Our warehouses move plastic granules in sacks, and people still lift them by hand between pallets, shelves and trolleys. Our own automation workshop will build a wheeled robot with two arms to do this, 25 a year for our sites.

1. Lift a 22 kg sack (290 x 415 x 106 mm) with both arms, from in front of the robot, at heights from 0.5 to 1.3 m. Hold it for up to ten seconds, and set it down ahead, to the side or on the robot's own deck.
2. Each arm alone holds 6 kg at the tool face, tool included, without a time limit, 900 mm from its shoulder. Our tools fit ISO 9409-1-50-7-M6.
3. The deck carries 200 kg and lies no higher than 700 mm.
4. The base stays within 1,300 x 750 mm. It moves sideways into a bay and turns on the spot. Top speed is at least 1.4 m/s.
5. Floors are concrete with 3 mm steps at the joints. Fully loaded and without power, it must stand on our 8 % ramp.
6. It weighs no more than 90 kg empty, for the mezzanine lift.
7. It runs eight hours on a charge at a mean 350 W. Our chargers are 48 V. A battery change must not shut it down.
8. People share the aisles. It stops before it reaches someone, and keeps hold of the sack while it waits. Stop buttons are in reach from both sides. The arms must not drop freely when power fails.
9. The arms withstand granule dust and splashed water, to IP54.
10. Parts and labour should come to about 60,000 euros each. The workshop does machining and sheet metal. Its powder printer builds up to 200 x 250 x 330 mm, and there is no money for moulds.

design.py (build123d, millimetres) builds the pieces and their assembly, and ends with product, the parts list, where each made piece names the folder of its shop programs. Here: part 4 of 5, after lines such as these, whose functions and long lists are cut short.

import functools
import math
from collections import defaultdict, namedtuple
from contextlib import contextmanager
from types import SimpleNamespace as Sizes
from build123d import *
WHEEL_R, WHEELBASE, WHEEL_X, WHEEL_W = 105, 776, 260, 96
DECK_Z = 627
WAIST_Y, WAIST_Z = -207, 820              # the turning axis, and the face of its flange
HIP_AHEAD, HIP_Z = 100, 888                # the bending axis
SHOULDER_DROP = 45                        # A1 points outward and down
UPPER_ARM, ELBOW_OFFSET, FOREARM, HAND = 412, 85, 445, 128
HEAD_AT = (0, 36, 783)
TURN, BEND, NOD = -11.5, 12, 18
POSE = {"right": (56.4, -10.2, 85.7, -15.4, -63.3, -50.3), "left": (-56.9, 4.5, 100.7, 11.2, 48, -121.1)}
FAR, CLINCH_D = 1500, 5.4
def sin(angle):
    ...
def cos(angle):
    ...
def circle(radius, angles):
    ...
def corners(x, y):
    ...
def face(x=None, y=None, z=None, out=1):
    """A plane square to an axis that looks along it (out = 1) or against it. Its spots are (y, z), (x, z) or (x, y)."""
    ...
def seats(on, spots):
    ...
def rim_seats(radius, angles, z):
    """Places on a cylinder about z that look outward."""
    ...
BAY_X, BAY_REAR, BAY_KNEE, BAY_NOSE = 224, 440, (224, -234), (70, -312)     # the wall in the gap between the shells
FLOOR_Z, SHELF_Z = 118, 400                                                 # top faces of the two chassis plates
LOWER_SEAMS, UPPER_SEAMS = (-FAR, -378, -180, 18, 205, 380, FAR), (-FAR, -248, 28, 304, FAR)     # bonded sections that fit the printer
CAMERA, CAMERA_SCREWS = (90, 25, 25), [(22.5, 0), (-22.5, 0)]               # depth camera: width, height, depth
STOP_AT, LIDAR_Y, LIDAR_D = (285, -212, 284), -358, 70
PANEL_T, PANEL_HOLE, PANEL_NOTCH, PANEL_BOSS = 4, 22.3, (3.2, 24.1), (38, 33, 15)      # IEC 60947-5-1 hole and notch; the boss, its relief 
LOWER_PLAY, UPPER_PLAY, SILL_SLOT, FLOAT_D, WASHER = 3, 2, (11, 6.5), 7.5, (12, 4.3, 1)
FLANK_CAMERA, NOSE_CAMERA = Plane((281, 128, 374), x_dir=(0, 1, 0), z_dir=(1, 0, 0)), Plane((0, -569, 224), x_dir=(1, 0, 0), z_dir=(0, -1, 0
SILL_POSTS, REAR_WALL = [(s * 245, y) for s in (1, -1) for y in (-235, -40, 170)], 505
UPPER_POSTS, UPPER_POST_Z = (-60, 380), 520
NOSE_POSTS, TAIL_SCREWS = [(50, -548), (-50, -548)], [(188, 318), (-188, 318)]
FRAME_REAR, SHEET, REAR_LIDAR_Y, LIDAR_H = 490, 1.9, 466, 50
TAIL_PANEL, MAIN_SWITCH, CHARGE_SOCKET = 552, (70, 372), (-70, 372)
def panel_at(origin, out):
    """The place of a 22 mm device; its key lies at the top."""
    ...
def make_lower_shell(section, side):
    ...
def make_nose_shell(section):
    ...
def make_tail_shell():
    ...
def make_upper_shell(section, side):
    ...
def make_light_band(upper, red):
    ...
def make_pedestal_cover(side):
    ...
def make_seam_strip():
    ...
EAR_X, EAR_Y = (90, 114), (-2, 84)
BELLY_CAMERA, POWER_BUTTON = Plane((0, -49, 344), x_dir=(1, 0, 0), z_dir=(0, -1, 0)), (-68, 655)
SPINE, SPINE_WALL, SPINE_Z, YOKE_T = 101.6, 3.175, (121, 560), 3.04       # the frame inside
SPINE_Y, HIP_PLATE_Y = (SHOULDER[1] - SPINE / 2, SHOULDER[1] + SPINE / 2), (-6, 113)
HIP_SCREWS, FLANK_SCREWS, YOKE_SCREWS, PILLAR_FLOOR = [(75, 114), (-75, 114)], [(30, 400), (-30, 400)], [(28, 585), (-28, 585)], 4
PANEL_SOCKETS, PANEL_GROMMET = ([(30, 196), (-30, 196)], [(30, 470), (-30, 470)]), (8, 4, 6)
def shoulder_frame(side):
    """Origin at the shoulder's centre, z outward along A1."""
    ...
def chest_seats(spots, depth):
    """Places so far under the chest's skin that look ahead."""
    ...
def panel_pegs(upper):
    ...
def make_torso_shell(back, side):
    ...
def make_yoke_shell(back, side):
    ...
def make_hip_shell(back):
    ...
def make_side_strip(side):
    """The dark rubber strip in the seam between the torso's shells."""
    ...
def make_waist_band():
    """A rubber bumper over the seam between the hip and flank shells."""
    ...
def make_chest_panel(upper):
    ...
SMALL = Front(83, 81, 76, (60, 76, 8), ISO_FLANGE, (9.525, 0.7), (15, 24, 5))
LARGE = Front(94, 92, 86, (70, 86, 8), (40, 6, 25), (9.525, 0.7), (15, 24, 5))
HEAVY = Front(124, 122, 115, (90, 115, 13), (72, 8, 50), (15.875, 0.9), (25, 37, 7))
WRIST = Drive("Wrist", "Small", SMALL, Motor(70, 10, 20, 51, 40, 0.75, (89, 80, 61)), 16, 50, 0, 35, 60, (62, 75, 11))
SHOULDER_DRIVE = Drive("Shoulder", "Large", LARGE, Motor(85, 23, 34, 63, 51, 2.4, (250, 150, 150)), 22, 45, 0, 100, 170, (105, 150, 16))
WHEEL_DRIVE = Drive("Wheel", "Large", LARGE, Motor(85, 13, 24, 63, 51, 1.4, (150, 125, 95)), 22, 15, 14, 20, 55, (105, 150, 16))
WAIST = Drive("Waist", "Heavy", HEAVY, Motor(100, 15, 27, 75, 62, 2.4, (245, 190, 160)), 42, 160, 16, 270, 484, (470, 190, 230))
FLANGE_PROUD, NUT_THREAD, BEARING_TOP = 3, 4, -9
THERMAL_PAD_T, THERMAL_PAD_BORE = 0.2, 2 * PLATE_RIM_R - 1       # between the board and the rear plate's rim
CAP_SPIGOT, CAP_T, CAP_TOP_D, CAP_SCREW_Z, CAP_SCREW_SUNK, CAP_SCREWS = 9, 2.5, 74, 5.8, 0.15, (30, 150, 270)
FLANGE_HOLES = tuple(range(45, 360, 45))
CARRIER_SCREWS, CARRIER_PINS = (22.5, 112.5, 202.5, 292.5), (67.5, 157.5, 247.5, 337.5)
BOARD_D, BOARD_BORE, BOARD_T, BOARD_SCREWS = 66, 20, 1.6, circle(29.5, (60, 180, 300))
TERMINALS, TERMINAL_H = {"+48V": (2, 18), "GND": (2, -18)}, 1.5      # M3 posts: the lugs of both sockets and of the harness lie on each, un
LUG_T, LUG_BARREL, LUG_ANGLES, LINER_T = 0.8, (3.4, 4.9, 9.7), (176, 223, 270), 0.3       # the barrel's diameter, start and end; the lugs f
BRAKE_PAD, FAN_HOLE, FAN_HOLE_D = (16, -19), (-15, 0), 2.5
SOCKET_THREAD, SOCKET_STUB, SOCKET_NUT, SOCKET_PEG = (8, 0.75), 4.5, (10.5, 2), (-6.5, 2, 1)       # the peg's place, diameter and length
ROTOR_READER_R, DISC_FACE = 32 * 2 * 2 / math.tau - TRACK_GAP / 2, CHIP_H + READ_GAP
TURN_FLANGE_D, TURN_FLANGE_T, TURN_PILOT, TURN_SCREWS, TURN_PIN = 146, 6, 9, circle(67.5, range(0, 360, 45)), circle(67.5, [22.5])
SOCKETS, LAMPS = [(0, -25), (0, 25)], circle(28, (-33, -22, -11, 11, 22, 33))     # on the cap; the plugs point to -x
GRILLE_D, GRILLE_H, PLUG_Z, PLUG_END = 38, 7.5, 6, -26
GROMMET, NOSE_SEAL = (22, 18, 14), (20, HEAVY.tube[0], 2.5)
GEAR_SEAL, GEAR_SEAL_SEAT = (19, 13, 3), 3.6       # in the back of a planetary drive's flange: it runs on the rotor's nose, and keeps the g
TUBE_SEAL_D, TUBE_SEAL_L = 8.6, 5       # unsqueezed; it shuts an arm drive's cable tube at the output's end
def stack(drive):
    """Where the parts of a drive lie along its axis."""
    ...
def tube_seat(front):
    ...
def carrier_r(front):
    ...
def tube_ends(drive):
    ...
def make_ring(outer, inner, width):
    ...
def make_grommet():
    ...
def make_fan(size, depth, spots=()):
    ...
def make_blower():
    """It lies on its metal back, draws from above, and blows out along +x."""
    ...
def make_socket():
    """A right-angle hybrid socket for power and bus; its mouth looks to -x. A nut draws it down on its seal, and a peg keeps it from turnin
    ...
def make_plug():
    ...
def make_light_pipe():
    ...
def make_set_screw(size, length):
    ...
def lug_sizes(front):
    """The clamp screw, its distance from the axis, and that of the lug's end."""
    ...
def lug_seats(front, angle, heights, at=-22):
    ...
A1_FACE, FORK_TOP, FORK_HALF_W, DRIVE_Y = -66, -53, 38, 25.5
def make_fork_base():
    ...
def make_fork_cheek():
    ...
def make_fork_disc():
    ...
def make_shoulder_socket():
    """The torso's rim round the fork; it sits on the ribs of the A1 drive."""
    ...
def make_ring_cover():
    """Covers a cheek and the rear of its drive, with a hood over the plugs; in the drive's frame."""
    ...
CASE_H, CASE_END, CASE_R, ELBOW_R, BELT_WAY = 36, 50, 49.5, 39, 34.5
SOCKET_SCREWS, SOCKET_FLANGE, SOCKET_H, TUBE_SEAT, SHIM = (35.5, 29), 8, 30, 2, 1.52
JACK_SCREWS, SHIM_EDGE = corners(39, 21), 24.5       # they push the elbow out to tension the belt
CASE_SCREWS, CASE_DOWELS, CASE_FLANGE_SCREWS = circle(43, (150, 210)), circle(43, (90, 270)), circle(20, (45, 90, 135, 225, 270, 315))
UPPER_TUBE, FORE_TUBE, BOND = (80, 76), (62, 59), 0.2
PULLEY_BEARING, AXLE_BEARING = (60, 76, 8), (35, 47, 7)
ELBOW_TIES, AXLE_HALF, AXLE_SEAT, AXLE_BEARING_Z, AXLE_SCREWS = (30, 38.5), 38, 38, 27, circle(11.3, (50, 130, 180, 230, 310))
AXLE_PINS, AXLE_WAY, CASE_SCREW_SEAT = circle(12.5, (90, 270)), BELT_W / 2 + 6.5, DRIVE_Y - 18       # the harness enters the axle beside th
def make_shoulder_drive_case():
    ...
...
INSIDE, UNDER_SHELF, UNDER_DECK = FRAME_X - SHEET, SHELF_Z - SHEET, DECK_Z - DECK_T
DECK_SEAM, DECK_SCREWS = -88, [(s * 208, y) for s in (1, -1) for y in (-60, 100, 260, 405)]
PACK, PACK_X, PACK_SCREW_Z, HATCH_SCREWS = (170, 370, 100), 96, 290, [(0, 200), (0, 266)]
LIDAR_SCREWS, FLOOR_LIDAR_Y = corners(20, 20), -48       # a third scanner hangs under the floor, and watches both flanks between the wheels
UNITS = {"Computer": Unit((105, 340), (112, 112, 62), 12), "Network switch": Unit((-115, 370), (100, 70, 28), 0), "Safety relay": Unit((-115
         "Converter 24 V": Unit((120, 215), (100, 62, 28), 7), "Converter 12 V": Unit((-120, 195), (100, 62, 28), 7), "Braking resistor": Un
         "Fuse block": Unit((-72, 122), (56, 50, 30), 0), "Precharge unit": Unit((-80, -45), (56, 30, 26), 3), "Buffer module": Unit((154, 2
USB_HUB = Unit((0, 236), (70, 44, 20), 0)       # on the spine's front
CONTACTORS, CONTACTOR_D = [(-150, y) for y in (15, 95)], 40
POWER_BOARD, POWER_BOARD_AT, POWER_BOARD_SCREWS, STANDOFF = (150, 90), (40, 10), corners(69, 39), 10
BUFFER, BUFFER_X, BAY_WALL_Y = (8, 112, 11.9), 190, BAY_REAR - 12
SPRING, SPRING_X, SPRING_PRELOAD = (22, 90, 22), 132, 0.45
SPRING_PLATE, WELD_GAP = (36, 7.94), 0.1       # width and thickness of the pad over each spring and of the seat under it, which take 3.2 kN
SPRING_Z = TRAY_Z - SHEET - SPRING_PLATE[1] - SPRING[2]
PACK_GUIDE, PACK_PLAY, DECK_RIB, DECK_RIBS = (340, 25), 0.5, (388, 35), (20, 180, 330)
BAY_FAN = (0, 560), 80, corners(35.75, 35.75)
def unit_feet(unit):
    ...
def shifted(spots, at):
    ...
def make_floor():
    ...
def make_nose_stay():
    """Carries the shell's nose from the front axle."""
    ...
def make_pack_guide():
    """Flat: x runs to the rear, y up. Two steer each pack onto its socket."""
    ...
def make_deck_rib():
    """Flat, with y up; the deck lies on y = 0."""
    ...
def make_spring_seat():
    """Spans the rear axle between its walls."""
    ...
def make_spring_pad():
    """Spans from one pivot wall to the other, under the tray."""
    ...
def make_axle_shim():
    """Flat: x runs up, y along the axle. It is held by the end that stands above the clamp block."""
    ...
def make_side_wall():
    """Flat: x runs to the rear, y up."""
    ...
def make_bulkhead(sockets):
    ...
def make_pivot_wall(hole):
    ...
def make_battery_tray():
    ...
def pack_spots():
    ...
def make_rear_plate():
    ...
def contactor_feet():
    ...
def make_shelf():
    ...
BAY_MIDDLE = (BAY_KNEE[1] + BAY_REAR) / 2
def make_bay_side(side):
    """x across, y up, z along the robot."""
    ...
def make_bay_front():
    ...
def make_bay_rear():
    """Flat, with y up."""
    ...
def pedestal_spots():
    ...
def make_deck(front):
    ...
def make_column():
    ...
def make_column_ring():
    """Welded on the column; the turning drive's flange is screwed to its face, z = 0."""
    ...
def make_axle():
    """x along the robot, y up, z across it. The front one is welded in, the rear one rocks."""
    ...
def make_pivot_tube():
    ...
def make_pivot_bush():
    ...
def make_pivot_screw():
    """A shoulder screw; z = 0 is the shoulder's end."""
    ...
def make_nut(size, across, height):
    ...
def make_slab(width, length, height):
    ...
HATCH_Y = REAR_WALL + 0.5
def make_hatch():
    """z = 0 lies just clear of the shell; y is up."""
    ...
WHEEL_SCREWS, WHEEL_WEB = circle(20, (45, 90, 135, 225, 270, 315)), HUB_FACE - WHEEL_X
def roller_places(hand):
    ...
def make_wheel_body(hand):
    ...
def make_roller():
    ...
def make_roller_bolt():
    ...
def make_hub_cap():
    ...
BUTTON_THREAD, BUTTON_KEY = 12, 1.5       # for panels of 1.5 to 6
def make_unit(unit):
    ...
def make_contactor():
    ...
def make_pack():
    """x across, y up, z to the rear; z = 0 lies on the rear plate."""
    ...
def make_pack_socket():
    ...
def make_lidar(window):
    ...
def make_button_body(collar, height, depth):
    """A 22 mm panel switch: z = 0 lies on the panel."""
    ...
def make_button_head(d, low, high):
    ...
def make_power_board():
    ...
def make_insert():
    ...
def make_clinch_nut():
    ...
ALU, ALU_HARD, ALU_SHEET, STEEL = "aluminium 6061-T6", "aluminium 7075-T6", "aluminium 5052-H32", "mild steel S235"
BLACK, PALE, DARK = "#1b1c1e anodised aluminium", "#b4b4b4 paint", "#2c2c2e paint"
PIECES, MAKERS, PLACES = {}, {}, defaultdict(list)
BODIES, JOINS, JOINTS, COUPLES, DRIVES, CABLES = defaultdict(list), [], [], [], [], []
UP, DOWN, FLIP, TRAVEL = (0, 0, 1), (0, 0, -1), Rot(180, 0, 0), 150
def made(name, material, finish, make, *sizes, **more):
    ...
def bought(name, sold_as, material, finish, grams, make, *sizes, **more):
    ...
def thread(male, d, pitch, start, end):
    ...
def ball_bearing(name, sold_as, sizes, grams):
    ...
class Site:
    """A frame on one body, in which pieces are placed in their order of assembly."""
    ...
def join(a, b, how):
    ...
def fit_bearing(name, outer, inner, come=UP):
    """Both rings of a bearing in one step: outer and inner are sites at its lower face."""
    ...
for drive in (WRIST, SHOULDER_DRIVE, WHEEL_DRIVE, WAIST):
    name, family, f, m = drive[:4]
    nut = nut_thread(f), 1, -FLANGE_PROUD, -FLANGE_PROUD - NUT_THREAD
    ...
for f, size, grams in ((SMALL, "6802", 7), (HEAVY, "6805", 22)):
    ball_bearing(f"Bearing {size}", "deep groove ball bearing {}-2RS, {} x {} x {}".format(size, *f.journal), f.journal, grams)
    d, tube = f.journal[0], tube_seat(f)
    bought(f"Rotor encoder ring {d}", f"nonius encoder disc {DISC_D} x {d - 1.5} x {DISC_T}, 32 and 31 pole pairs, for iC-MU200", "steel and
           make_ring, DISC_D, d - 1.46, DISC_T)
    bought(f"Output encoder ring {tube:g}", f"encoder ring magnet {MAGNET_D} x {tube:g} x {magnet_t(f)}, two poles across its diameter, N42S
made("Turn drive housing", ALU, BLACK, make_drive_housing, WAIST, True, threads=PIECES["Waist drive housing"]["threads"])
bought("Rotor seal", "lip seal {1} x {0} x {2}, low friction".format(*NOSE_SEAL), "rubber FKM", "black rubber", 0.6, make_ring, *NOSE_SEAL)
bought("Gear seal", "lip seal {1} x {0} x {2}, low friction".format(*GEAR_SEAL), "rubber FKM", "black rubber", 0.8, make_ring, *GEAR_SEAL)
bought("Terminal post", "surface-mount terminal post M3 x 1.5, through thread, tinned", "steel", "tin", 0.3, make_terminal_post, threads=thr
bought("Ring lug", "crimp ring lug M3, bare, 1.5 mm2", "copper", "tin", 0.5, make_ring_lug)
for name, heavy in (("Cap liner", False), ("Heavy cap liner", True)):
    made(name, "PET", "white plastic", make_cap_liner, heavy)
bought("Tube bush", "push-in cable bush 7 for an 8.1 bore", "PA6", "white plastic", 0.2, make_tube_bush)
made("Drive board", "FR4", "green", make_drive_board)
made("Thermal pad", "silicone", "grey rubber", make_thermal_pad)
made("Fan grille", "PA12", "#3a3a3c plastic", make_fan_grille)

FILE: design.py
bought("Drive fan", "radial fan 25 x 25 x 6 with a side outlet, 12 V 0.5 W, IP68", "PBT", "black plastic", 5, make_blower)
bought("Cap grommet", "grommet 14 for an 18 hole", "rubber NBR", "black rubber", 1, make_grommet)
bought("Drive socket", "right-angle hybrid panel socket M8 x 0.75 with face seal and peg, 60 V 20 A and bus, keyed, IP67", "PA6", "black plastic", 5, make_socket,
       threads=thread(True, *SOCKET_THREAD, 0, -SOCKET_STUB))
bought("Socket nut", "ring nut M8 x 0.75", "PA6-GF30", "black plastic", 0.1, make_ring, SOCKET_NUT[0], SOCKET_THREAD[0], SOCKET_NUT[1], threads=thread(False, *SOCKET_THREAD, 0, SOCKET_NUT[1]))
bought("Drive plug", "hybrid plug, 60 V 20 A and bus, keyed, IP67", "brass", "nickel", 7, make_plug)
bought("Light pipe", "six-way light pipe, 4 mm", "PC", "#38e040 plastic", 1, make_light_pipe)


HOLLOW_FED = ("shoulder turn", "shoulder bend", "forearm roll", "wrist bend")       # these drives feed the next one through their hollow


def lug_place(terminal, k):
    """Lug k from below on a terminal; those of the two terminals lie mirrored."""
    x, y = terminal
    return Pos(x, y, BOARD_T + TERMINAL_H + k * LUG_T) * Rot(0, 0, math.copysign(LUG_ANGLES[k], y))


def build_drive(name, drive, case, output, housing):
    """Builds a drive. case and output are sites at its output face, on the fixed and on the turning body."""
    size, family, f, m = drive[:4]
    z, rotor = stack(drive), Site(case.frame, f"{name} rotor")
    ring, carrier, sun = ("ring gear", "planet carrier", "sun gear") if drive is not WAIST else ("circular spline", "flexspline", "wave generator")
    bearing, width = "Bearing " + ("6805" if drive is WAIST else "6802"), f.journal[2]
    out = Sizes(rotor=rotor, drive=drive, case=case, output=output)
    out.housing = case.put(housing or f"{size} drive housing")
    out.stator = case.place(f"{size} motor stator", Pos(0, 0, z.stator - m.stack))
    case.step([out.stator, case.place(f"{size} motor windings", Pos(0, 0, z.stator))], DOWN)
    join(out.stator, out.housing, "glue")
    case.put(f"{family} front plate", Pos(0, 0, z.front_plate), glue=out.housing)
    with case.group(f"{name} rotor", DOWN):
        shaft = rotor.put(f"{size} rotor shaft")
        out.magnets = rotor.put(f"{size} motor rotor", Pos(0, 0, z.stator - m.stack), glue=shaft)
        at = Pos(0, 0, z.front_plate - 4 - width)
        join(fit_bearing(bearing, case * at, rotor * at)[1], shaft, "press")
        if drive is WAIST:
            rotor.put("Rotor seal", Pos(0, 0, z.front_plate + 12 - NOSE_SEAL[2]), press=shaft)
    if drive.brake:
        body, disc = case.place(f"{size} brake body", Pos(0, 0, z.motor_end)), rotor.place(f"{size} brake disc", Pos(0, 0, z.motor_end))
        case.step([body, disc], DOWN)
        join(body, out.housing, "glue")
        join(disc, shaft, "press")
    at = Pos(0, 0, z.board + 4.1)
    join(fit_bearing(bearing, case * at, rotor * at, DOWN)[1], shaft, "press")
    rear = out.rear = case * (Pos(0, 0, z.board) * FLIP)
    rear.put(f"{family} bearing plate", glue=out.housing)
    rotor.put(f"Rotor encoder ring {f.journal[0]}", Pos(0, 0, z.board + DISC_FACE), DOWN, glue=shaft)
    out.sun = rotor.put(f"{size} {sun}", press=shaft)
    case.put(f"{size} {ring}", glue=out.housing)
    with case.group(f"{name} output"):
        out.flange = output.put(f"{family} output flange")
        if drive is not WAIST:
            output.put("Gear seal", Pos(0, 0, z.gear + 0.2 + GEAR_SEAL_SEAT - GEAR_SEAL[2]), DOWN, 10, press=out.flange)
        at = Pos(0, 0, z.gear)
        fit_bearing(f"{family} output bearing", case * at, output * at, DOWN)
        output.spring_pins(6, 12, seats(face(z=z.gear + 0.2, out=-1), circle(carrier_r(f), CARRIER_PINS)), out.flange)
        out.carrier = output.put(f"{size} {carrier}", come=DOWN)
        output.screws(4, 16, seats(face(z=z.gear + 11), circle(carrier_r(f), CARRIER_SCREWS)))
        if drive is not WHEEL_DRIVE:
            tube = output.put(f"{size} cable tube", come=DOWN, glue=out.flange)
    nut = case.put(f"{family} ring nut")
    case.put(f"{family} output seal", Pos(0, 0, BEARING_TOP + 1), press=nut)
    rear.put("Thermal pad", Pos(0, 0, -THERMAL_PAD_T))
    with rear.group(f"{name} board"):
        out.board = rear.put("Drive board")
        for at in TERMINALS.values():
            rear.put("Terminal post", Pos(*at, BOARD_T), travel=10, solder=out.board)
    rear.screws(2.5, 5, seats(face(z=BOARD_T), BOARD_SCREWS))
    if drive is not WHEEL_DRIVE:
        output.put(f"Output encoder ring {tube_seat(f):g}", Pos(0, 0, tube_ends(drive)[0]), DOWN, glue=tube)
    if not drive.brake:
        output.put("Tube bush", Pos(0, 0, tube_ends(drive)[0]) * FLIP, DOWN, press=tube)
        output.put("Core seal" if name.endswith(HOLLOW_FED) else "Tube plug", Pos(0, 0, tube_ends(drive)[1] - TUBE_SEAL_L), press=tube)
    lugs = len(SOCKETS) + name.endswith(HOLLOW_FED)
    for k in range(lugs):
        rear.step([rear.place("Ring lug", lug_place(at, k)) for at in TERMINALS.values()], travel=15)
    rear.screws(3, 5, seats(face(z=BOARD_T + TERMINAL_H + lugs * LUG_T), TERMINALS.values()), kind="ISO7380")
    top = out.top = case * (Pos(0, 0, z.cap) * FLIP)
    with top.group(f"{name} cap"):
        cap = top.put(f"{family} drive cap")
        top.put("Light pipe", come=DOWN, glue=cap)
        top.step([top.place(f"{family} cap O-ring", Pos(0, 0, -CAP_T - CAP_SPIGOT + 2.1))], DOWN)
        if drive is WAIST:
            top.put("Cap grommet")
        else:
            top.put("Drive fan", glue=cap)
            top.put("Lead potting", Pos(*FAN_HOLE, 0), "poured", glue=cap)
            top.put("Fan grille", glue=cap)
        top.put("Heavy cap liner" if drive is WAIST else "Cap liner", Pos(0, 0, -2 - LINER_T), DOWN, 20)
        for x, y in SOCKETS:
            socket = top.put("Drive socket", Pos(x, y, 0))
            top.put("Socket nut", Pos(x, y, -2 - LINER_T - SOCKET_NUT[1]), DOWN, 20)
            top.put("Drive plug", Pos(x - 9, y, PLUG_Z) * Rot(0, -90, 0), (-1, 0, 0), press=socket)
    case.sunk_screws(3, 6, rim_seats(f.land / 2 - CAP_SCREW_SUNK, CAP_SCREWS, z.board - CAP_SCREW_Z))
    return out


def drive_axis(name, unit, speed, output=None, **more):
    """Enters the rotor, the gearing and the ratings of the drive that works the joint of this name."""
    drive, joint = unit.drive, next(j for j in JOINTS if j["name"] == (output or name))
    unit.rotor.hinge(f"{name} rotor", unit.case)
    sense = round(Vector(joint["axis"]).dot(Vector(unit.case.way(*UP)))) * (-1 if drive is WAIST else 1)
    COUPLES.append({"follows": f"{name} rotor", "drive": joint["name"], "ratio": sense * drive.ratio, "between": [unit.sun, unit.carrier], "unit": True})
    DRIVES.append({"joint": name, "by": [unit.stator, unit.magnets], "rated": drive.rated, "peak": drive.peak, "speed": speed, "brake": bool(drive.brake), **more})


SINTERED, PALE_PLASTIC = "PA12", "#b4b4b4 plastic"
HANDS = {1: "Left", -1: "Right"}
LOWER_NAMES, UPPER_NAMES = ("nose corner", "front wing", "front flank", "rear flank", "rear wing", "tail corner"), ("brow", "front deck side", "rear deck side", "deck end")
for side, hand in HANDS.items():
    for k, section in enumerate(LOWER_NAMES):
        made(f"{hand} {section} shell", SINTERED, DARK, make_lower_shell, k, side)
    for k, section in enumerate(UPPER_NAMES):
        made(f"{hand} {section} shell", SINTERED, DARK, make_upper_shell, k, side)
    made(f"{hand} pedestal cover", SINTERED, PALE, make_pedestal_cover, side)
    made(f"{hand} bay wall", ALU_SHEET, DARK, make_bay_side, side)
    bought(f"{hand} side strip", "rubber sealing strip 4 x 2.6", "rubber EPDM", "black rubber", 5, make_side_strip, side)
    made(f"{hand} hip cheek", ALU, BLACK, make_hip_cheek, side)
    made(f"{hand} elbow cheek", ALU, PALE, make_elbow_cheek, side)
    made(f"{hand} ear", SINTERED, "#3a3a3c paint", make_ear, side)
    made(f"{hand} paddle", SINTERED, "#3a3a3c paint", make_paddle, side)
    bought(f"Mecanum wheel, {hand.lower()} hand", f"mecanum wheel 210 x 96, {hand.lower()} hand, 8 rollers on needle bearings, hub grooved for a cap, 125 kg", "aluminium", "#141414 paint", 1150, make_wheel_body, side)
    bought(f"Roller, {hand.lower()} hand", PIECES[f"Mecanum wheel, {hand.lower()} hand"]["bought"], "polyurethane", "#c4b810 plastic", 115, make_roller)
    bought(f"Roller bolt, {hand.lower()} hand", PIECES[f"Mecanum wheel, {hand.lower()} hand"]["bought"], "steel", "zinc steel", 50, make_roller_bolt)
for back, half in enumerate(("Front", "Rear")):
    for side, hand in HANDS.items():
        made(f"{half} {hand.lower()} torso shell", SINTERED, PALE, make_torso_shell, back, side)
        made(f"{half} {hand.lower()} yoke shell", SINTERED, PALE, make_yoke_shell, back, side)
    made(f"{half} hip shell", SINTERED, PALE, make_hip_shell, back)
    made(f"{half} pivot wall", ALU_SHEET, DARK, make_pivot_wall, 16 if back else 12)
    made(f"{half} bulkhead", ALU_SHEET, DARK, make_bulkhead, back)
    made(f"{half} deck", ALU_SHEET, DARK, make_deck, not back)
for k, section in enumerate(("Nose", "Bonnet")):
    made(f"{section} shell", SINTERED, DARK, make_nose_shell, k)
for upper, level in enumerate(("Lower", "Upper")):
    bought(f"{level} light band", "LED light band in a polyurethane jacket, 24 V 10 W a metre, white, IP67", "TPU", "#ffffff plastic", 150, make_light_band, upper, False, flexible=True)
    bought(f"{level} tail light", "LED light band in a polyurethane jacket, 24 V 10 W a metre, red, IP67", "TPU", "#f03028 plastic", 45, make_light_band, upper, True, flexible=True)
for material, finish, makers in (
        (ALU_SHEET, DARK, (make_floor, make_side_wall, make_battery_tray, make_rear_plate, make_shelf, make_bay_front, make_bay_rear, make_axle,
                           make_nose_stay, make_pack_guide, make_deck_rib, make_spring_seat, make_spring_pad)),
        (ALU_SHEET, "aluminium", (make_axle_shim,)),
        (ALU, DARK, (make_column, make_column_ring, make_pivot_tube)),
        (ALU, "aluminium", (make_belt_shim, make_pilot_bush, make_hip_plate, make_handle_plug, make_forearm_sleeve, make_forearm_hub, make_forearm_flange, make_yoke_plate)),
        (ALU_HARD, "aluminium", (make_shoulder_pulley, make_elbow_pulley, make_elbow_axle)),
        (ALU, PALE, (make_hip_clamp, make_fork_base, make_elbow_clamp, make_wrist_link)),
        (ALU, BLACK, (make_trunnion, make_spine, make_clamp_block, make_handle_post, make_fork_cheek, make_shoulder_drive_case, make_shoulder_bearing_case, make_elbow_case,
                      make_wrist_saddle, make_hand_clamp)),
        (ALU, DARK, (make_handle,)),
        ("acetal (POM)", "white plastic", (make_pivot_bush,)),
        (SINTERED, PALE, (make_drum_cover, make_fork_disc, make_ring_cover, make_root_guard, make_barrel_cover, make_forearm_cone, make_wrist_cover,
                          make_link_lid, make_hand_ring)),
        (SINTERED, "#1b1c1e paint", (make_slot_cover, make_hub_cap, make_head_shell, make_seam_strip)),
        (SINTERED, DARK, (make_hatch, make_tail_shell)), (SINTERED, PALE, (make_shoulder_socket,)),
        ("acrylic", "#08080a plastic", (make_face_window, make_ear_pane)), ("acrylic", "#ffffff plastic", (make_face_light,)), ("FR4", "green", (make_power_board,))):
    for make in makers:
        made(make.__name__[5:].replace("_", " ").capitalize(), material, finish, make)

made("Nut bar", STEEL, "zinc steel", make_nut_bar)
made("Tube socket", ALU, BLACK, make_tube_socket, False)
made("Elbow socket", ALU, BLACK, make_tube_socket, True)
for upper, half in enumerate(("Lower", "Upper")):
    made(f"{half} chest panel", SINTERED, "#242426 paint", make_chest_panel, upper)
bought("Large washer", "large washer ISO 7093 M4, 12 x 1", "steel", "zinc steel", 0.8, make_ring, *WASHER)
bought("Rubber washer", "self-adhesive rubber washer 12 x 4.3 x 2.5", "rubber EPDM", "black rubber", 0.3, make_ring, *WASHER[:2], UPPER_PLAY)
bought("Panel grommet", "peg grommet 8 x 4 x 6", "rubber EPDM", "black rubber", 0.3, make_ring, PANEL_GROMMET[0] + 0.3, *PANEL_GROMMET[1:])
bought("Waist band", "rubber trim strip 18 x 1.5", "rubber EPDM", "black rubber", 25, make_waist_band)
CARBON = "#232325 paint"
UPPER_TUBE_L, FORE_TUBE_L = UPPER_ARM - 2 * (CASE_END + TUBE_SEAT) - SHIM, FOREARM + PAD_X[0] - A4_FACE - 2 * (SLEEVE_FLOOR + TUBE_STOP) - HUB_PILOT
bought("Upper arm tube", "carbon fibre tube 80 x 76, twill, cut to length", "carbon fibre", CARBON, 230, make_ring, *UPPER_TUBE, UPPER_TUBE_L)
bought("Forearm tube", "carbon fibre tube 62 x 59, twill, cut to length", "carbon fibre", CARBON, 120, make_ring, *FORE_TUBE, FORE_TUBE_L)
bought("Elbow belt", "high-torque timing belt 8MGT-1016-30, carbon cords and faced teeth, 6 kN", "polyurethane", "black rubber", 140, make_belt, flexible=True)
ball_bearing("Pulley bearing", "thin-section ball bearing 60 x 76 x 8, sealed", PULLEY_BEARING, 75)
ball_bearing("Bearing 6807", "deep groove ball bearing 6807-2RS, 35 x 47 x 7", AXLE_BEARING, 29)
ball_bearing("Bearing 6804", "deep groove ball bearing 6804-2RS, 20 x 32 x 7", HEAD_BEARING, 18)
SERVO = "bus servo 40 x 38 x 20, 12 V, 2 N m lasting, 4 N m peak, splined shaft"
bought("Head servo case", SERVO, "aluminium", "black plastic", 70, make_servo_case)
bought("Head servo shaft", SERVO, "steel", "steel", 6, make_servo_shaft)
bought("Servo hub", "servo hub 34 for a 25-tooth spline, four holes on a 24 circle", "aluminium", "aluminium", 10, make_servo_hub)
bought("Depth camera", "stereo depth camera 90 x 25 x 25, USB 3, 5 V 2 W", "aluminium", "#14143a plastic", 75, make_camera)
bought("Face display", "OLED display module 140 x 34, 5 V 1 W", "glass", "black plastic", 40, make_slab, *DISPLAY)
bought("Face LED strip", "side-emitting LED strip 3 x 1.5 in a polyurethane jacket, white, 12 V 2 W", "TPU", "#ffffff plastic", 4, make_led_strip, flexible=True)
bought("Head module", "USB controller module with servo bus, lamp and 5 V display outputs, 12 V 3 A", "FR4", "green", 12, make_slab, *HEAD_MODULE)
bought("USB hub", "USB 3 hub, 4 ports, 12 V in and through, 5 V 3 A out", "aluminium", "aluminium", 95, make_unit, USB_HUB)
LIDAR = "safety laser scanner, 270 degrees, 3 m safe field, two safe outputs and Ethernet, 24 V 4 W"
bought("Scanner base", LIDAR, "aluminium", "#1b1c1e paint", 150, make_lidar, False)
bought("Scanner window", LIDAR, "PC", "#14102c plastic", 70, make_lidar, True)
STOP, POWER, SWITCH_THREAD = "emergency stop 22 mm, latching, two NC contacts, 24 V 2 A", "lit push button 22 mm, 12 V 2 A", thread(True, 22, 1, -BUTTON_KEY, -BUTTON_THREAD)
bought("Stop button body", STOP, "PA6", "#d8b818 plastic", 35, make_button_body, 34, 14, 42, threads=SWITCH_THREAD)

bought("Stop button head", STOP, "PA6", "#c82030 plastic", 15, make_button_head, 38, 18, 34)
bought("Power button body", POWER, "PA6", "black plastic", 22, make_button_body, 38, 3, 38, threads=SWITCH_THREAD)
bought("Power button head", POWER, "PC", "#28b4d8 plastic", 2, make_button_head, 20, 5, 6.5)
ISOLATOR = "push-pull battery isolator 22 mm, 60 V 100 A"
bought("Main switch body", ISOLATOR, "PA6", "black plastic", 80, make_button_body, 34, 6, 44, threads=SWITCH_THREAD)
bought("Main switch head", ISOLATOR, "PA6", "black plastic", 10, make_button_head, 30, 12, 22)
bought("Charge socket", "charging socket 22 mm, 60 V 30 A, keyed, touch-proof", "PA6", "black plastic", 30, make_button_body, 32, 5, 36, threads=SWITCH_THREAD)
bought("Switch nut", "ring nut M22 x 1", "PA6", "black plastic", 2, make_ring, 29, 22, 5, threads=thread(False, 22, 1, 0, 5))
bought("Battery pack", "lithium-ion pack 13S, 48 V 1.4 kWh 60 A, with protection, fuse, thermistors and a 20 A charge limiter for hot swap in parallel",
       "lithium-ion cells in a plastic case", "#3a3a3c plastic", 7000, make_pack)
bought("Pack socket", "blind-mate battery socket, floating 2 mm, 60 V 80 A", "PA6", "black plastic", 25, make_pack_socket)
bought("Contactor", "sealed DC contactor 100 A, coil 24 V, with mirror contact", "epoxy and copper", "black plastic", 150, make_contactor)
bought("Bay fan", "axial fan 80 x 80 x 25, 24 V 2 W", "PBT", "black plastic", 70, make_fan, BAY_FAN[1], 25, tuple(BAY_FAN[2]))
for name, sold_as, grams in (("Computer", "embedded computer with GPU, 12 V 60 W", 850), ("Network switch", "Ethernet switch, 5 ports, 24 V 3 W", 180),
                             ("Safety relay", "programmable safety relay, two channels, with prompt and delayed outputs, contactor monitoring and Ethernet, 24 V 3 W", 240),
                             ("Buffer module", "supercapacitor buffer module with blocking diode, 24 V 2 A, 1 kJ", 190),
                             ("Fuse block", "fuse block 58 V with minus bar: 80 A main, 30 A charge, 2 x 7.5 A", 110), ("Precharge unit", "precharge relay 60 V 15 A with resistor 4.7 ohm 25 W, coil 24 V", 60),
                             ("Converter 24 V", "DC converter 48 V to 24 V, 200 W", 240),
                             ("Converter 12 V", "DC converter 48 V to 12 V, 150 W", 220), ("Braking resistor", "braking resistor 4.7 ohm 100 W with thermal switch, opening at 130 C", 115)):
    bought(name, sold_as, "aluminium", "aluminium", grams, make_unit, UNITS[name])
bought("Pivot screw", "shoulder screw 16 x 120, M12", "steel", "blackened steel", 235, make_pivot_screw, threads=thread(True, 12, 1.75, 0, -20))
bought("Rocker buffer", "rubber buffer strip 8 x 112 x 12", "rubber NR", "black rubber", 12, make_slab, *BUFFER)
bought("Rocker spring", "rubber spring block 22 x 90 x 22, 60 Shore A", "rubber NR", "black rubber", 50, make_slab, *SPRING)
for name, sold_as, maker in (("Pivot nut", "ISO7040 M12", (make_nut, 12, 18, 14.4)), ("Threaded insert", "INSERT M4x8", (make_insert,)), ("Clinch nut", "CLINCH M4", (make_clinch_nut,)),
                             ("Jack screw", "ISO4026 M4x10", (make_set_screw, 4, 10)), ("Standoff", "STANDOFF M3x10", (make_ring, 4.2, 3, STANDOFF))):
    PIECES[name], MAKERS[name] = {"bought": sold_as}, functools.partial(*maker)
bought("Held sack", "sack of granules, 22 kg", "fabric", "#a09c9a fabric", 22000, make_sack, True, prop=True)
bought("Sack", "sack of granules, 22 kg", "fabric", "#a09c9a fabric", 22000, make_sack, False, prop=True)

# ---------------------------------------------------------------- assembly
AHEAD, BEHIND, LEFTWARD = Plane.XZ.location, Plane((0, 0, 0), x_dir=(-1, 0, 0), z_dir=(0, 1, 0)).location, ACROSS.location
FRONT, REAR = (0, -1, 0), (0, 1, 0)
ARM_AXES = (("shoulder turn", (-170, 170), 300), ("shoulder bend", (-100, 100), 300), ("elbow", (0, 170), 300),
            ("forearm roll", (-180, 180), 360), ("wrist bend", (-100, 100), 360), ("flange roll", (-180, 180), 360))
TURN_RANGE, BEND_RANGE, NOD_RANGE, WHEEL_SPEED = (-180, 180), (-10, 90), (-15, 45), 850
DECK_SACKS = [(207, 356, 0, 90), (207, 66, 0, 90), (207, 255, 1, 90)]       # front end, layer and heading
WHEELS, TOOLS, STOPS, BENDS, CARRIES, units = [], [], [], [], [], {}


def frame_at(origin, x, z):
    return Plane(origin, x_dir=x, z_dir=z).location


def from_pose(limits, angle):
    return [round(limit - angle, 1) for limit in limits]


def weld_in(base, name, at, come, others):
    """A sheet that gets its clinch nuts before it is welded in."""
    with base.group(name.lower(), come):
        sheet = base.put(name, at)
        for hole in (b for b in MAKERS[name]().features.bores if b.d == CLINCH_D):
            (base * at * Plane(hole.at + hole.along * hole.depth, z_dir=hole.along).location).put("Clinch nut", travel=10, press=sheet)
    for other in others:
        join(sheet, other, "weld")
    return sheet


def tighten(clamp, front, angle, heights):
    size = lug_sizes(front)[0]
    clamp.screws(size, 20, lug_seats(front, angle, heights), 13.5)


def pin_flange(unit):
    unit.output.spring_pins(6, 12, [Pos(unit.drive.front.flange[0] / 2, 0, 0)], unit.flange)


def drive_unit(name, drive, case, output, come=UP, travel=TRAVEL, housing=None):
    with case.group(f"{name} drive", come, travel):
        unit = units[name] = build_drive(name, drive, case, output, housing)
        pin_flange(unit)
    return unit


def fit_camera(at):
    camera = at.put("Depth camera")
    at.screws(3, 6, seats(face(z=-CAMERA[2] - 3, out=-1), CAMERA_SCREWS))
    return camera


def fit_button(name, at, stroke):
    head = Site(at.frame, name.lower())
    kind = name.split(" ", name.count(" ") - 1)[-1].capitalize()
    parts = [at.place(f"{kind} body"), head.place(f"{kind} head")]
    at.step(parts)
    at.put("Switch nut", Pos(0, 0, -PANEL_T - 5), DOWN, 51)
    JOINTS.append({"name": head.body, "type": "slide", "on": at.body, "moves": head.body, "at": at.point(0, 0, 0), "axis": at.way(*UP), "range": [-stroke, 0], "holds_by": parts})
    units[name] = at


def wheel_drives(axle, end):
    """axle: a site under the middle of an axle."""
    for side, hand in HANDS.items():
        name = f"{end} {hand.lower()} wheel"
        case = axle * frame_at((side * HUB_FACE, 0, WHEEL_R), UP, (side, 0, 0))       # its plugs point down
        output, clamp = Site(case.frame, name), case * Pos(0, 0, WHEEL_BLOCK_X - HUB_FACE)
        with case.group(f"{name} unit"):
            block_ = clamp.put("Clamp block")
            unit = drive_unit(name, WHEEL_DRIVE, case, output)
            join(block_, unit.housing, "clamp")
            tighten(clamp, LARGE, 0, [8, 22])
        for way in (1, -1):
            clamp.put("Axle shim", Pos(0, way * (SPINE + AXLE_SHIM) / 2 + AXLE_SHIM / 2, 0) * AHEAD, travel=60)
            clamp.screws(5, 12, seats(face(y=way * AXLE_HALF_W, out=way), BLOCK_SCREWS), before=lambda p: [(75 - p.X, 0, 0), (0, side * 200, 0)] if p.X > 0 else [(-60, 0, 0)])
        (output * Rot(0, 90 - 90 * side, 0)).hinge(name, case)
        drive_axis(name, unit, WHEEL_SPEED)


def fit_wheel(end, side):
    name, hand = f"{end} {HANDS[side].lower()} wheel", side if end == "front" else -side
    wheel, kind = units[name].output * Pos(0, 0, -WHEEL_WEB), HANDS[hand].lower()
    parts, rollers = [wheel.place(f"Mecanum wheel, {kind} hand")], []
    for k, at in enumerate(roller_places(hand), 1):
        roller = Site(wheel.frame * at, f"{name} roller {k}")
        parts.append(wheel.place(f"Roller bolt, {kind} hand", at))
        rollers.append(roller.place(f"Roller, {kind} hand"))
        roller.hinge(roller.body, wheel)
    wheel.step(parts + rollers)
    wheel.screws(6, 16, seats(face(z=WHEEL_WEB + 7), WHEEL_SCREWS))
    wheel.put("Hub cap", Pos(0, 0, WHEEL_W / 2), snap=parts[0])
    WHEELS.append([name, *rollers])


def build_chassis(base):
    floor = base.put("Floor", Pos(0, 0, FLOOR_Z - SHEET))
    bulkheads = [base.put("Front bulkhead", Pos(0, FRONT_BULKHEAD, 0) * AHEAD, weld=floor), weld_in(base, "Rear bulkhead", Pos(0, MID_BULKHEAD + SHEET, 0) * AHEAD, UP, [floor])]
    walls = [base.put("Side wall", Pos(x, 0, 0) * LEFTWARD, (x, 0, 0), weld=[floor, *bulkheads]) for x in (INSIDE, -FRAME_X)]
    pivots = [base.put("Front pivot wall", Pos(0, AXLE_Y - PIVOT_WALL, 0) * AHEAD, DOWN, weld=[floor, *walls]),
              base.put("Rear pivot wall", Pos(0, AXLE_Y + PIVOT_WALL, 0) * BEHIND, DOWN, weld=walls)]
    tray = base.put("Battery tray", Pos(0, 0, TRAY_Z - SHEET), travel=250, weld=[*walls, *pivots, bulkheads[1]])
    pads = [base.put("Spring pad", Pos(side * SPRING_X, AXLE_Y, SPRING_Z + SPRING[2]), DOWN, weld=[tray, *pivots]) for side in HANDS]
    for middle in (PACK_X, -PACK_X):
        for x in (middle + PACK[0] / 2 + PACK_PLAY, middle - PACK[0] / 2 - PACK_PLAY - SHEET):
            base.put("Pack guide", Pos(x, FRAME_REAR - 5 - PACK_GUIDE[0], TRAY_Z) * LEFTWARD, travel=250, weld=tray)
    weld_in(base, "Rear plate", Pos(0, FRAME_REAR, 0) * BEHIND, REAR, [*walls, tray])
    axle = base.put("Axle", Pos(0, -AXLE_Y, 0) * LEFTWARD, DOWN, weld=[*walls, floor])
    base.put("Nose stay", Pos(0, 0, FLOOR_Z - SHEET), FRONT, weld=axle)
    shelf = weld_in(base, "Shelf", Pos(0, 0, UNDER_SHELF), UP, [*walls, *bulkheads])
    column = base.put("Column", Pos(0, WAIST_Y, 0), weld=shelf)
    bay = [weld_in(base, f"{hand} bay wall", Pos(0, BAY_MIDDLE, 0) * (AHEAD if side > 0 else BEHIND), (side, 0, 0), [shelf]) for side, hand in HANDS.items()]
    weld_in(base, "Bay rear", Pos(0, BAY_WALL_Y, 0) * AHEAD, REAR, [shelf, *bay])
    bay.append(base.put("Bay front", come=FRONT, weld=shelf))
    base.put("Front deck", Pos(0, 0, UNDER_DECK), weld=[*bay, column])
    ring = base.put("Column ring", Pos(0, WAIST_Y, COLUMN_TOP) * Rot(0, 0, 90), weld=column)
    for at in shifted(POWER_BOARD_SCREWS, POWER_BOARD_AT):
        base.put("Standoff", Pos(*at, UNDER_SHELF), DOWN, 12, press=shelf)
    return Sizes(tray=tray, pads=pads, ring=ring)


def build_running_gear(base, frame):
    wheel_drives(base * Pos(0, -AXLE_Y, 0), "front")
    rocker = Site(Pos(0, AXLE_Y, 0), "rear axle")
    pivot = rocker * (Pos(0, 0, PIVOT_Z) * BEHIND)
    buffers = [base.put("Rocker buffer", Pos(side * BUFFER_X, AXLE_Y, TRAY_Z - SHEET - BUFFER[2]), DOWN, glue=frame.tray) for side in HANDS]
    springs = [base.put("Rocker spring", Pos(side * SPRING_X, AXLE_Y, SPRING_Z), DOWN, glue=pad) for side, pad in zip(HANDS, frame.pads)]
    with rocker.group("rear axle", DOWN):
        axle = rocker.put("Axle", LEFTWARD)
        tube = pivot.put("Pivot tube", weld=axle)
        spring_seats = [rocker.put("Spring seat", Pos(side * SPRING_X, 0, SPRING_Z + SPRING_PRELOAD - SPRING_PLATE[1]), weld=axle) for side in HANDS]
        for end in (pivot, pivot * FLIP):
            end.put("Pivot bush", Pos(0, 0, AXLE_HALF_W), press=tube)
        wheel_drives(rocker, "rear")
    fixed = Site(pivot.frame, base.body) * Pos(0, 0, -PIVOT_WALL)
    fixed.put("Pivot screw")
    (fixed * FLIP).put("Pivot nut", Pos(0, 0, THICK), travel=25)
    pivot.hinge("rocker", base, range=[-ROCK, ROCK], holds_by="load")
    BENDS.extend(map(list, zip(springs, spring_seats)))
    STOPS.extend({"joint": "rocker", "at": -side * ROCK, "between": [axle, buffer]} for side, buffer in zip(HANDS, buffers))


def build_electrics(base):
    for side in HANDS:
        socket = base * (Pos(side * PACK_X, MID_BULKHEAD + SHEET, TRAY_Z + 50) * BEHIND)
        socket.put("Pack socket", travel=400)
        socket.screws(4, 6, seats(face(z=2), [(28, 0), (-28, 0)]))
    shelf = base * Pos(0, 0, SHELF_Z)
    for name, unit in UNITS.items():
        shelf.put(name, Pos(*unit.at, 0), travel=250)
        shelf.screws(4, 6, seats(face(z=2), shifted(unit_feet(unit), unit.at)))
    for at in CONTACTORS:
        shelf.put("Contactor", Pos(*at, 0), travel=250)
        shelf.screws(4, 6, seats(face(z=2), shifted(contactor_feet(), at)))
    board = base * Pos(*POWER_BOARD_AT, UNDER_SHELF + STANDOFF)
    board.put("Power board", travel=250)
    board.screws(3, 6, seats(face(z=BOARD_T), POWER_BOARD_SCREWS))
    fan = base * (Pos(0, BAY_WALL_Y - SHEET, BAY_FAN[0][1]) * AHEAD)
    fan.put("Bay fan", come=(0, 1, 0))
    fan.screws(4, 30, seats(face(z=25), BAY_FAN[2]))
    for y in (LIDAR_Y, REAR_LIDAR_Y):
        scanner = shelf * Pos(0, y, 0)
        scanner.step([scanner.place("Scanner base"), scanner.place("Scanner window")], travel=250)
        scanner.screws(3, 6, seats(face(z=-SHEET, out=-1), LIDAR_SCREWS), before=lambda p: [(0, 0, -40), (0, math.copysign(150, y), 0)])
    scanner = base * (Pos(0, FLOOR_LIDAR_Y, FLOOR_Z - SHEET) * FLIP)
    scanner.step([scanner.place("Scanner base"), scanner.place("Scanner window")], travel=60)
    scanner.screws(3, 6, seats(face(z=-SHEET, out=-1), LIDAR_SCREWS), before=lambda p: [(0, 0, -120), (0, -70, 0), (300, 0, 0)])


def glue_sections(base, sections, middles):
    """Bonds the sections of a shell together, from the nose to the tail. Where middles is empty, left and right meet at both ends."""
    done = {}
    for k, section in enumerate(sections):
        for side, hand in HANDS.items():
            meets = (k, -side) if k in (0, len(sections) - 1) and not middles else None
            before = [done[key] for key in ((k - 1, side), meets) if key in done] + middles[k:k + 1]
            done[k, side] = base.put(f"{hand} {section} shell", come=REAR if k else (side, 0, 0), glue=before)
    return done


def section_at(shell, seams, x, y):
    return shell[sum(y > seam for seam in seams[1:]), math.copysign(1, x)]


def build_base_shells(base):
    with base.group("lower shell", UP, 650):
        nose = base.put("Nose shell")
        lower = glue_sections(base, LOWER_NAMES, [nose, base.put("Bonnet shell", come=REAR, glue=nose)])
        base.put("Tail shell", come=REAR, glue=list(lower.values())[-2:])
        for x, y in SILL_POSTS:
            base.inserts(seats(face(z=FLOOR_Z, out=-1), [(x, y)]), section_at(lower, LOWER_SEAMS, x, y))
        base.inserts(seats(face(z=FLOOR_Z, out=-1), NOSE_POSTS), nose)
        fit_camera(base * NOSE_CAMERA.location)
        switch, socket = (base * panel_at((x, TAIL_PANEL, z), REAR) for x, z in (MAIN_SWITCH, CHARGE_SOCKET))
        fit_button("Main switch", switch, 4)
        socket.put("Charge socket")
        socket.put("Switch nut", Pos(0, 0, -PANEL_T - 5), DOWN, 51)
        for side, hand in HANDS.items():
            x, y, z = FLANK_CAMERA.origin
            fit_camera(base * frame_at((side * x, y, z), REAR, (side, 0, 0)))
            fit_button(f"{hand} stop button", base * panel_at((side * STOP_AT[0], *STOP_AT[1:]), (side, 0, 0)), 4)
    base.washer_screws(20, seats(face(y=REAR_WALL), TAIL_SCREWS))
    base.washer_screws(10, seats(face(z=FLOOR_Z - SHEET, out=-1), SILL_POSTS + NOSE_POSTS))
    with base.group("upper shell", UP, 350):
        upper = glue_sections(base, UPPER_NAMES, [])
        for side in HANDS:
            for y in UPPER_POSTS:
                post, section = seats(face(x=side * (BAY_X + UPPER_PLAY), out=-side), [(y, UPPER_POST_Z)]), section_at(upper, UPPER_SEAMS, side, y)
                base.inserts(post, section)
                (base * post[0]).put("Rubber washer", travel=10, glue=section)
    for side in HANDS:
        base.washer_screws(12, seats(face(x=side * (BAY_X - SHEET), out=-side), [(y, UPPER_POST_Z) for y in UPPER_POSTS]), before=lambda p: [(-side * 35, 0, 0), (0, 0, 150)])
    for level, shell in (("Lower", lower), ("Upper", upper)):
        base.put(f"{level} light band", come="wound", glue=list(shell.values()))
        base.put(f"{level} tail light", come="wound", glue=list(shell.values())[-2:])
    with base.group("deck"):
        deck = base.put("Rear deck", Pos(0, 0, UNDER_DECK))
        for y in DECK_RIBS:
            base.put("Deck rib", Pos(0, y, UNDER_DECK) * AHEAD, DOWN, weld=deck)
    CARRIES.append({"on": [deck], "newtons": 2000})
    base.sunk_screws(4, 8, seats(face(z=DECK_Z), DECK_SCREWS))
    rear = base * (Pos(0, FRAME_REAR + SHEET, 0) * BEHIND)
    for side in HANDS:
        rear.put("Battery pack", Pos(side * PACK_X, TRAY_Z, 0), travel=420)
    rear.screws(4, 6, seats(face(z=2), pack_spots()))
    hatch = base * (Pos(0, HATCH_Y, 0) * BEHIND)
    hatch.put("Hatch")
    hatch.screws(4, 20, seats(face(z=2.4), HATCH_SCREWS))


def build_waist(base, ring):
    turned_ = Pos(0, WAIST_Y, 0) * Rot(0, 0, TURN)
    case, output = base * (Pos(0, WAIST_Y, WAIST_Z) * Rot(0, 0, 90)), Site(turned_ * Pos(0, 0, WAIST_Z) * Rot(0, 0, -90), "hip")
    foot = case * Pos(0, 0, COLUMN_TOP - WAIST_Z)
    foot.spring_pins(5, 12, seats(face(z=0), TURN_PIN), ring)
    yaw = drive_unit("waist turn", WAIST, case, output, housing="Turn drive housing")
    foot.screws(5, 16, seats(face(z=TURN_FLANGE_T), TURN_SCREWS))
    output.hinge("waist turn", case, range=from_pose(TURN_RANGE, TURN))
    drive_axis("waist turn", yaw, 90)
    pedestal = base * Pos(0, WAIST_Y, 0)
    with pedestal.group("left pedestal", (1, 0, 0), 250):
        pedestal.put("Seam strip", come=(-1, 0, 0), glue=pedestal.put("Left pedestal cover"))
    pedestal.put("Right pedestal cover", come=(-1, 0, 0), travel=250)
    base.screws(4, 8, seats(face(z=DECK_Z + 3), pedestal_spots()))

    hip = Site(turned_ * Pos(0, -HIP_AHEAD, HIP_Z), "hip")
    torso = Site(hip.frame * Rot(BEND, 0, 0), "torso")
    drum, trunk = hip * LEFTWARD, torso * LEFTWARD
    output.put("Pilot bush")
    clamp = drum.put("Hip clamp", come=(0, 1, 0))
    drum.screws(8, 25, foot_seats(HIP_FOOT + FOOT_SEAT))
    bend = drive_unit("waist bend", WAIST, drum * (Pos(0, 0, BEND_FACE) * Rot(0, 0, 180)), trunk * (Pos(0, 0, BEND_FACE) * trunk_way()))
    trunnion = drum.put("Trunnion", come=DOWN, clamp=clamp)
    join(bend.housing, clamp, "clamp")
    tighten(drum, HEAVY, HIP_LUG, HIP_LUG_Z)
    drum.put("Drum cover", Pos(0, 0, 55), glue=bend.housing)
    drum.put("Drum cover", Pos(0, 0, -101), DOWN, glue=trunnion)
    trunk.put("Left hip cheek", Pos(0, 0, BEND_FACE))
    bend.output.sunk_screws(8, 25, seats(face(z=HIP_CHEEK_T), CHEEK_FLANGE_SCREWS))
    at = Pos(0, 0, -BEND_FACE - 1 - AXLE_BEARING[2])
    join(fit_bearing("Bearing 6807", trunk * at, drum * at, DOWN)[1], trunnion, "press")
    plate = torso.put("Hip plate")
    for side in HANDS:
        if side < 0:
            trunk.put("Right hip cheek", Pos(0, 0, -BEND_FACE), DOWN)
        torso.screws(8, 25, seats(face(x=side * (BEND_FACE + HIP_CHEEK_T), out=side), HIP_CHEEK_SCREWS), 4)
    torso.drive_pins(8, 24, seats(face(x=BEND_FACE + HIP_CHEEK_T), HIP_PINS), plate)
    trunk.hinge("waist bend", hip, range=from_pose(BEND_RANGE, BEND))
    drive_axis("waist bend", bend, 45)
    return torso


def build_head(torso):
    head = Site(torso.frame * Pos(*HEAD_AT) * Rot(NOD, 0, 0), "head")
    neck = torso * Pos(*HEAD_AT)
    with torso.group("head"):
        shell = head.put("Head shell")
        servo = [head.place("Head servo case"), neck.place("Head servo shaft", LEFTWARD)]
        head.step(servo, [(-22, 0, 0), (0, -150, 0)])
        head.screws(3, 8, seats(face(z=-SERVO_HALF - 4, out=-1), SERVO_SCREWS))
        visor = head * (Pos(0, FACE_Y + 4, 0) * AHEAD)
        head.put("Face LED strip", come=FRONT, glue=shell)
        with visor.group("face"):
            window = visor.put("Face window", glue=shell)
            visor.put("Depth camera", Pos(0, FACE_CAMERA_Z, 0), DOWN, glue=window)
            display = visor.put("Face display", Pos(0, DISPLAY_Z, -DISPLAY[2]), DOWN, glue=window)
            visor.put("Head module", Pos(0, DISPLAY_Z, -DISPLAY[2] - HEAD_MODULE[2]), DOWN, glue=display)
        visor.put("Face light", glue=shell)
        for side, hand in HANDS.items():
            at = frame_at((side * (HEAD_HALF - HEAD_BEARING[2]), 0, 0), REAR, (side, 0, 0))
            join(fit_bearing("Bearing 6804", head * at, neck * at)[0], shell, "glue")
            with torso.group(f"{hand.lower()} ear", (side, 0, 0)):
                ear = torso.put(f"{hand} ear")
                for back, way in enumerate((-1, 1)):
                    torso.inserts(seats(face(y=SPINE_Y[back], out=way), [(side * EAR_SCREW[0], EAR_SCREW[1])]), ear)
                if side > 0:
                    horn = neck * LEFTWARD
                    horn.inserts(seats(face(z=HORN_X), HORN_HOLES), ear)
                    horn.put("Servo hub", travel=40, press=servo[1])
                    horn.screws(4, 10, seats(face(z=HORN_X + HORN_T), HORN_HOLES))
                torso.put("Ear pane", Pos(side * (EAR_X[1] - 1) - 1, 0, 0) * LEFTWARD, (side, 0, 0), glue=ear)
    for back, way in enumerate((-1, 1)):
        torso.screws(4, 10, seats(face(y=SPINE_Y[back] + way * YOKE_T, out=way), [(s * EAR_SCREW[0], EAR_SCREW[1]) for s in HANDS]))
    head.hinge("head tilt", torso, (1, 0, 0), range=from_pose(NOD_RANGE, NOD))
    DRIVES.append({"joint": "head tilt", "by": servo, "rated": 2, "peak": 4, "speed": 90})
    units["head"] = head


def build_torso_frame(torso):
    torso.put("Spine")
    torso.screws(6, 10, spine_foot_seats(SPINE / 2))
    front = torso * (Pos(0, SPINE_Y[0], 0) * AHEAD)
    front.put("USB hub", Pos(*USB_HUB.at, 0))
    front.screws(4, 6, seats(face(z=2), shifted(unit_feet(USB_HUB), USB_HUB.at)))
    for y, facing in zip(SPINE_Y, (AHEAD, BEHIND)):
        plate = torso * (Pos(0, y, 0) * facing)
        plate.put("Yoke plate")
        plate.step([plate.place("Nut bar", Pos(x, 0, -SPINE_WALL - NUT_BAR[1])) for x in NUT_BAR_X], (0, 1, 0), 100)
        plate.screws(6, 16, seats(face(z=YOKE_T), SPINE_HEAD_SCREWS))


def glue_halves(torso, half, shell):
    left = torso.put(f"{half} left {shell} shell")
    return [left, torso.put(f"{half} right {shell} shell", come=(-1, 0, 0), glue=left)]

def build_torso_shells(torso):
    shells, yokes = [], []
    for back, (half, way) in enumerate((("Front", FRONT), ("Rear", REAR))):
        out = way[1]
        with torso.group(f"{half.lower()} torso shell", way, 250):
            shells.append(glue_halves(torso, half, "torso"))
            torso.put(f"{half} hip shell", come=DOWN, glue=shells[back])
            if not back:
                fit_camera(torso * BELLY_CAMERA.location)
                for hand, shell in zip(HANDS.values(), shells[back]):
                    torso.put(f"{hand} side strip", come=REAR, glue=shell)
        torso.screws(4, 12, seats(face(y=HIP_PLATE_Y[back] + out * PILLAR_FLOOR, out=out), HIP_SCREWS))
        torso.screws(4, 8, seats(face(y=SPINE_Y[back] + out * PILLAR_FLOOR, out=out), FLANK_SCREWS))
        with torso.group(f"{half.lower()} yoke shell", way, 250):
            yokes.append(glue_halves(torso, half, "yoke"))
            if not back:
                fit_button("Power button", torso * panel_at((0, *POWER_BUTTON), FRONT), 2)
        torso.screws(4, 8, seats(face(y=SPINE_Y[back] + out * (YOKE_T + PILLAR_FLOOR), out=out), YOKE_SCREWS))
    for upper, (half, halves) in enumerate((("Lower", shells[0]), ("Upper", yokes[0]))):
        grommets = [(torso * at).put("Panel grommet", travel=20, press=halves[at.position.X < 0]) for at in chest_seats(panel_pegs(upper), PANEL_GROMMET[2] + 2)]
        torso.put(f"{half} chest panel", come=FRONT, press=grommets)
    torso.put("Waist band", come="wound", glue=shells[0] + shells[1])
    for side in HANDS:
        bow = torso * (Pos((block_at(side) * Pos(0, 0, BLOCK_W / 2)).position) * Rot(0, side * HANDLE_LEAN, 0))
        slot = (side * sin(SHOULDER_DROP - HANDLE_LEAN), 0, cos(SHOULDER_DROP - HANDLE_LEAN))
        with bow.group(f"{HANDS[side].lower()} handle", slot):
            handle = bow.put("Handle")
            for way in (1, -1):
                foot = bow * frame_at((0, way * HANDLE_SPAN, 0), slot, (0, way, 0))
                foot.drive_pins(4, 10, seats(face(z=-4, out=-1), HANDLE_PINS), foot.put("Handle plug", come=DOWN, travel=30, glue=handle))
        for way in (1, -1):
            bow.screws(6, 30, seats(face(y=way * (HANDLE_SPAN + HANDLE_PLUG), out=way), [(0, 0)]))


def arm_sites(torso, side):
    hand = HANDS[side].lower()
    a1, a2, a3, a4, a5, a6 = POSE[hand]
    half_turn = 90 + 90 * side
    frames = [torso.frame * shoulder_frame(side) * Rot(0, 0, half_turn + a1)]
    for move in (Rot(0, a2, 0), Pos(0, 0, UPPER_ARM) * Rot(0, -a3, 0), Pos(ELBOW_OFFSET, 0, 0) * Rot(0, 0, half_turn + a4),
                 Pos(0, 0, FOREARM) * Rot(0, a5, 0), Pos(0, 0, HAND) * Rot(0, 0, a6)):
        frames.append(frames[-1] * move)
    links = {link: Site(frame, f"{hand} {link.replace('_', ' ')}") for link, frame in zip(("shoulder", "upper_arm", "elbow", "forearm", "wrist", "hand"), frames)}
    return Sizes(side=side, name=hand, axes=[f"{hand} {axis[0]}" for axis in ARM_AXES], **links)


def mount_arm(torso, arm):
    clamp = torso * block_at(arm.side)
    with clamp.group(f"{arm.name} arm"):
        block_ = clamp.put("Clamp block")
        unit = drive_unit(arm.axes[0], SHOULDER_DRIVE, clamp * Pos(0, 0, BLOCK_W - stack(SHOULDER_DRIVE).land), arm.shoulder * Pos(0, 0, A1_FACE))
        join(block_, unit.housing, "clamp")
        tighten(clamp, LARGE, 0, [8, 22])
        build_arm(torso, arm)
    for way in (1, -1):
        post = clamp * frame_at((0, way * (SPINE / 2 + YOKE_T), BLOCK_W / 2), (1, 0, 0), (0, way, 0))
        post.put("Handle post")
        post.screws(5, 16, seats(face(z=POST_FLANGE), [(u, z - BLOCK_W / 2) for u, z in BLOCK_SCREWS]))


def build_upper_arm(arm):
    """The upper arm with the A2 and A3 drives and the elbow's axle."""
    upper, fork = arm.upper_arm, arm.shoulder
    near, far = (upper * frame_at((0, 0, 0), UP, way) for way in (FRONT, REAR))
    drive_case = near.put("Shoulder drive case")
    a2 = drive_unit(arm.axes[1], SHOULDER_DRIVE, fork * frame_at((0, -DRIVE_Y, 0), UP, REAR), upper * frame_at((0, -DRIVE_Y, 0), DOWN, REAR), DOWN)
    near.sunk_screws(6, 16, seats(face(z=DRIVE_Y - 7, out=-1), CASE_FLANGE_SCREWS))
    near.pins(4, 12, seats(face(z=0, out=-1), CASE_DOWELS[:1]), drive_case)
    near.spring_pins(4, 12, seats(face(z=0, out=-1), CASE_DOWELS[1:]), drive_case)
    belt = far.put("Elbow belt")
    far.put("Shoulder bearing case")
    far.screws(4, 25, seats(face(z=DRIVE_Y), CASE_SCREWS), CASE_SCREW_SEAT)
    case = fork * frame_at((0, DRIVE_Y, 0), UP, FRONT)
    pulley = Site(case.frame, f"{arm.name} pulley")
    with case.group(f"{arm.name} elbow unit", DOWN):
        drive_unit(arm.axes[2], SHOULDER_DRIVE, case, pulley)
        driver = pulley.put("Shoulder pulley")
        pulley.screws(6, 16, seats(face(z=6.5), circle(20, FLANGE_HOLES)))
        at = Pos(0, 0, 0.5)
        join(fit_bearing("Pulley bearing", Site(case.frame * at, upper.body), pulley * at)[1], driver, "press")
    root, end = upper * Pos(0, 0, CASE_END), upper * (Pos(0, 0, UPPER_ARM - CASE_END - SHIM) * FLIP)
    with root.group(f"{arm.name} upper tube", travel=UPPER_ARM):
        sockets = [root.put("Tube socket")]
        tube = root.put("Upper arm tube", Pos(0, 0, TUBE_SEAT), glue=sockets[0])
        end.put("Elbow socket", come=DOWN, glue=tube)
    root.screws(4, 16, seats(face(z=SOCKET_FLANGE), corners(*SOCKET_SCREWS)), before=lambda p: [(p.X, p.Y, 0)])
    axle = arm.elbow * frame_at((0, 0, 0), (1, 0, 0), REAR)
    halves = [upper * frame_at((0, 0, UPPER_ARM), DOWN, way) for way in (FRONT, REAR)]
    with axle.group(f"{arm.name} elbow axle", DOWN):       # it goes in sideways through the slack belt
        arm.axle = axle.put("Elbow axle")
        driven = axle.put("Elbow pulley", press=arm.axle)
        for half in halves:
            at = half * Pos(0, 0, AXLE_BEARING_Z)
            join(fit_bearing("Bearing 6807", at, Site(at.frame, axle.body))[1], arm.axle, "press")
    for half in halves:
        half.put("Elbow case")
    for half in halves:
        half.screws(4, 40, seats(face(z=CASE_H), [ELBOW_TIES]), 4)
    end.screws(4, 16, seats(face(z=SOCKET_FLANGE), corners(*SOCKET_SCREWS)), before=lambda p: [(p.X, p.Y, 0)])
    for x, y in JACK_SCREWS:
        end.put("Jack screw", Pos(x, y, 10 - SHIM), [(0, 0, 13), (x, y, 0)])
    for turn in (0, 180):
        (end * Rot(0, 0, turn)).put("Belt shim", Pos(0, 0, -SHIM), REAR, 60)
    for half in (near, far):
        half.put("Root guard", glue=sockets[0])
    arm.pulley = pulley
    return {"follows": pulley.body, "drive": arm.axes[2], "between": [driver, driven], "belt": belt}


def build_forearm(arm):
    barrel, forearm = arm.elbow * Pos(ELBOW_OFFSET, 0, 0), arm.forearm
    with barrel.group(f"{arm.name} barrel", (1, 0, 0)):
        clamp = barrel.put("Elbow clamp")
        a4 = drive_unit(arm.axes[3], WRIST, barrel * (Pos(0, 0, A4_FACE) * Rot(0, 0, -90)), forearm * Pos(0, 0, A4_FACE))
        join(clamp, a4.housing, "clamp")
        tighten(barrel, SMALL, 0, [A4_LAND - SMALL_CLAMP_W / 2])
        a4.output.put("Forearm hub")
        a4.output.screws(6, 12, seats(face(z=SLEEVE_FLOOR), ISO_SCREWS), 6)
        flange = a4.output.put("Forearm flange")
        a4.output.screws(4, 12, seats(face(z=SLEEVE_FLOOR + HUB_RIM), HUB_SCREWS))
        forearm.put("Forearm cone")
        forearm.screws(3, 8, cone_seats(46))
        tube = a4.output.put("Forearm tube", Pos(0, 0, SLEEVE_FLOOR + HUB_PILOT + TUBE_STOP), glue=flange)
    return barrel, clamp, tube


def build_wrist(arm, tube):
    forearm, wrist = arm.forearm, arm.wrist
    case, link = forearm * frame_at((0, A5_FACE, FOREARM), UP, REAR), wrist * frame_at((0, A5_FACE, 0), UP, REAR)
    with forearm.group(f"{arm.name} wrist"):
        saddle = case.put("Wrist saddle")
        pad = case * frame_at((PAD_X[0], 0, -A5_FACE), REAR, (-1, 0, 0))
        pad.spring_pins(6, 12, seats(face(z=0), SLEEVE_PIN), saddle)
        sleeve_ = pad.put("Forearm sleeve", glue=tube)
        pad.screws(6, 12, seats(face(z=SLEEVE_FLOOR), SLEEVE_SCREWS), 6)
        join(drive_unit(arm.axes[4], WRIST, case, link).housing, saddle, "clamp")
        tighten(case, SMALL, SADDLE_LUG, [stack(WRIST).land - SMALL_CLAMP_W / 2])
        forearm.put("Wrist cover", Pos(0, 0, FOREARM) * Rot(0, 180, 0), DOWN, glue=sleeve_)
    end = wrist * frame_at((0, 0, HAND), FRONT, UP)
    with link.group(f"{arm.name} hand"):
        clamp = end.put("Hand clamp")
        a6 = drive_unit(arm.axes[5], WRIST, end, arm.hand)
        join(clamp, a6.housing, "clamp")
        tighten(end, SMALL, RING_LUG, [stack(WRIST).land - SMALL_CLAMP_W / 2])
        link.put("Wrist link")
        link.sunk_screws(5, 12, seats(face(z=LINK_T), LINK_SCREWS))
        end.put("Hand ring")
        end.screws(3, 10, latch_seat(LATCH_X), LATCH_SEAT)
    link.screws(6, 16, seats(face(z=LINK_FLOOR), ISO_SCREWS))
    link.put("Link lid", Pos(0, 0, LINK_T))
    link.screws(3, 6, seats(face(z=LINK_T + LID_T), LID_SCREWS))


def fit_paddle(arm):
    arm.hand.put(f"{HANDS[arm.side]} paddle", paddle_flange(arm.side).location.inverse(), travel=40)
    arm.hand.screws(6, 20, seats(face(z=PADDLE_SEAT), ISO_SCREWS))
    TOOLS.append({"on": units[arm.axes[5]].flange, "at": arm.hand.point(0, 0, 0), "payload_kg": 6})
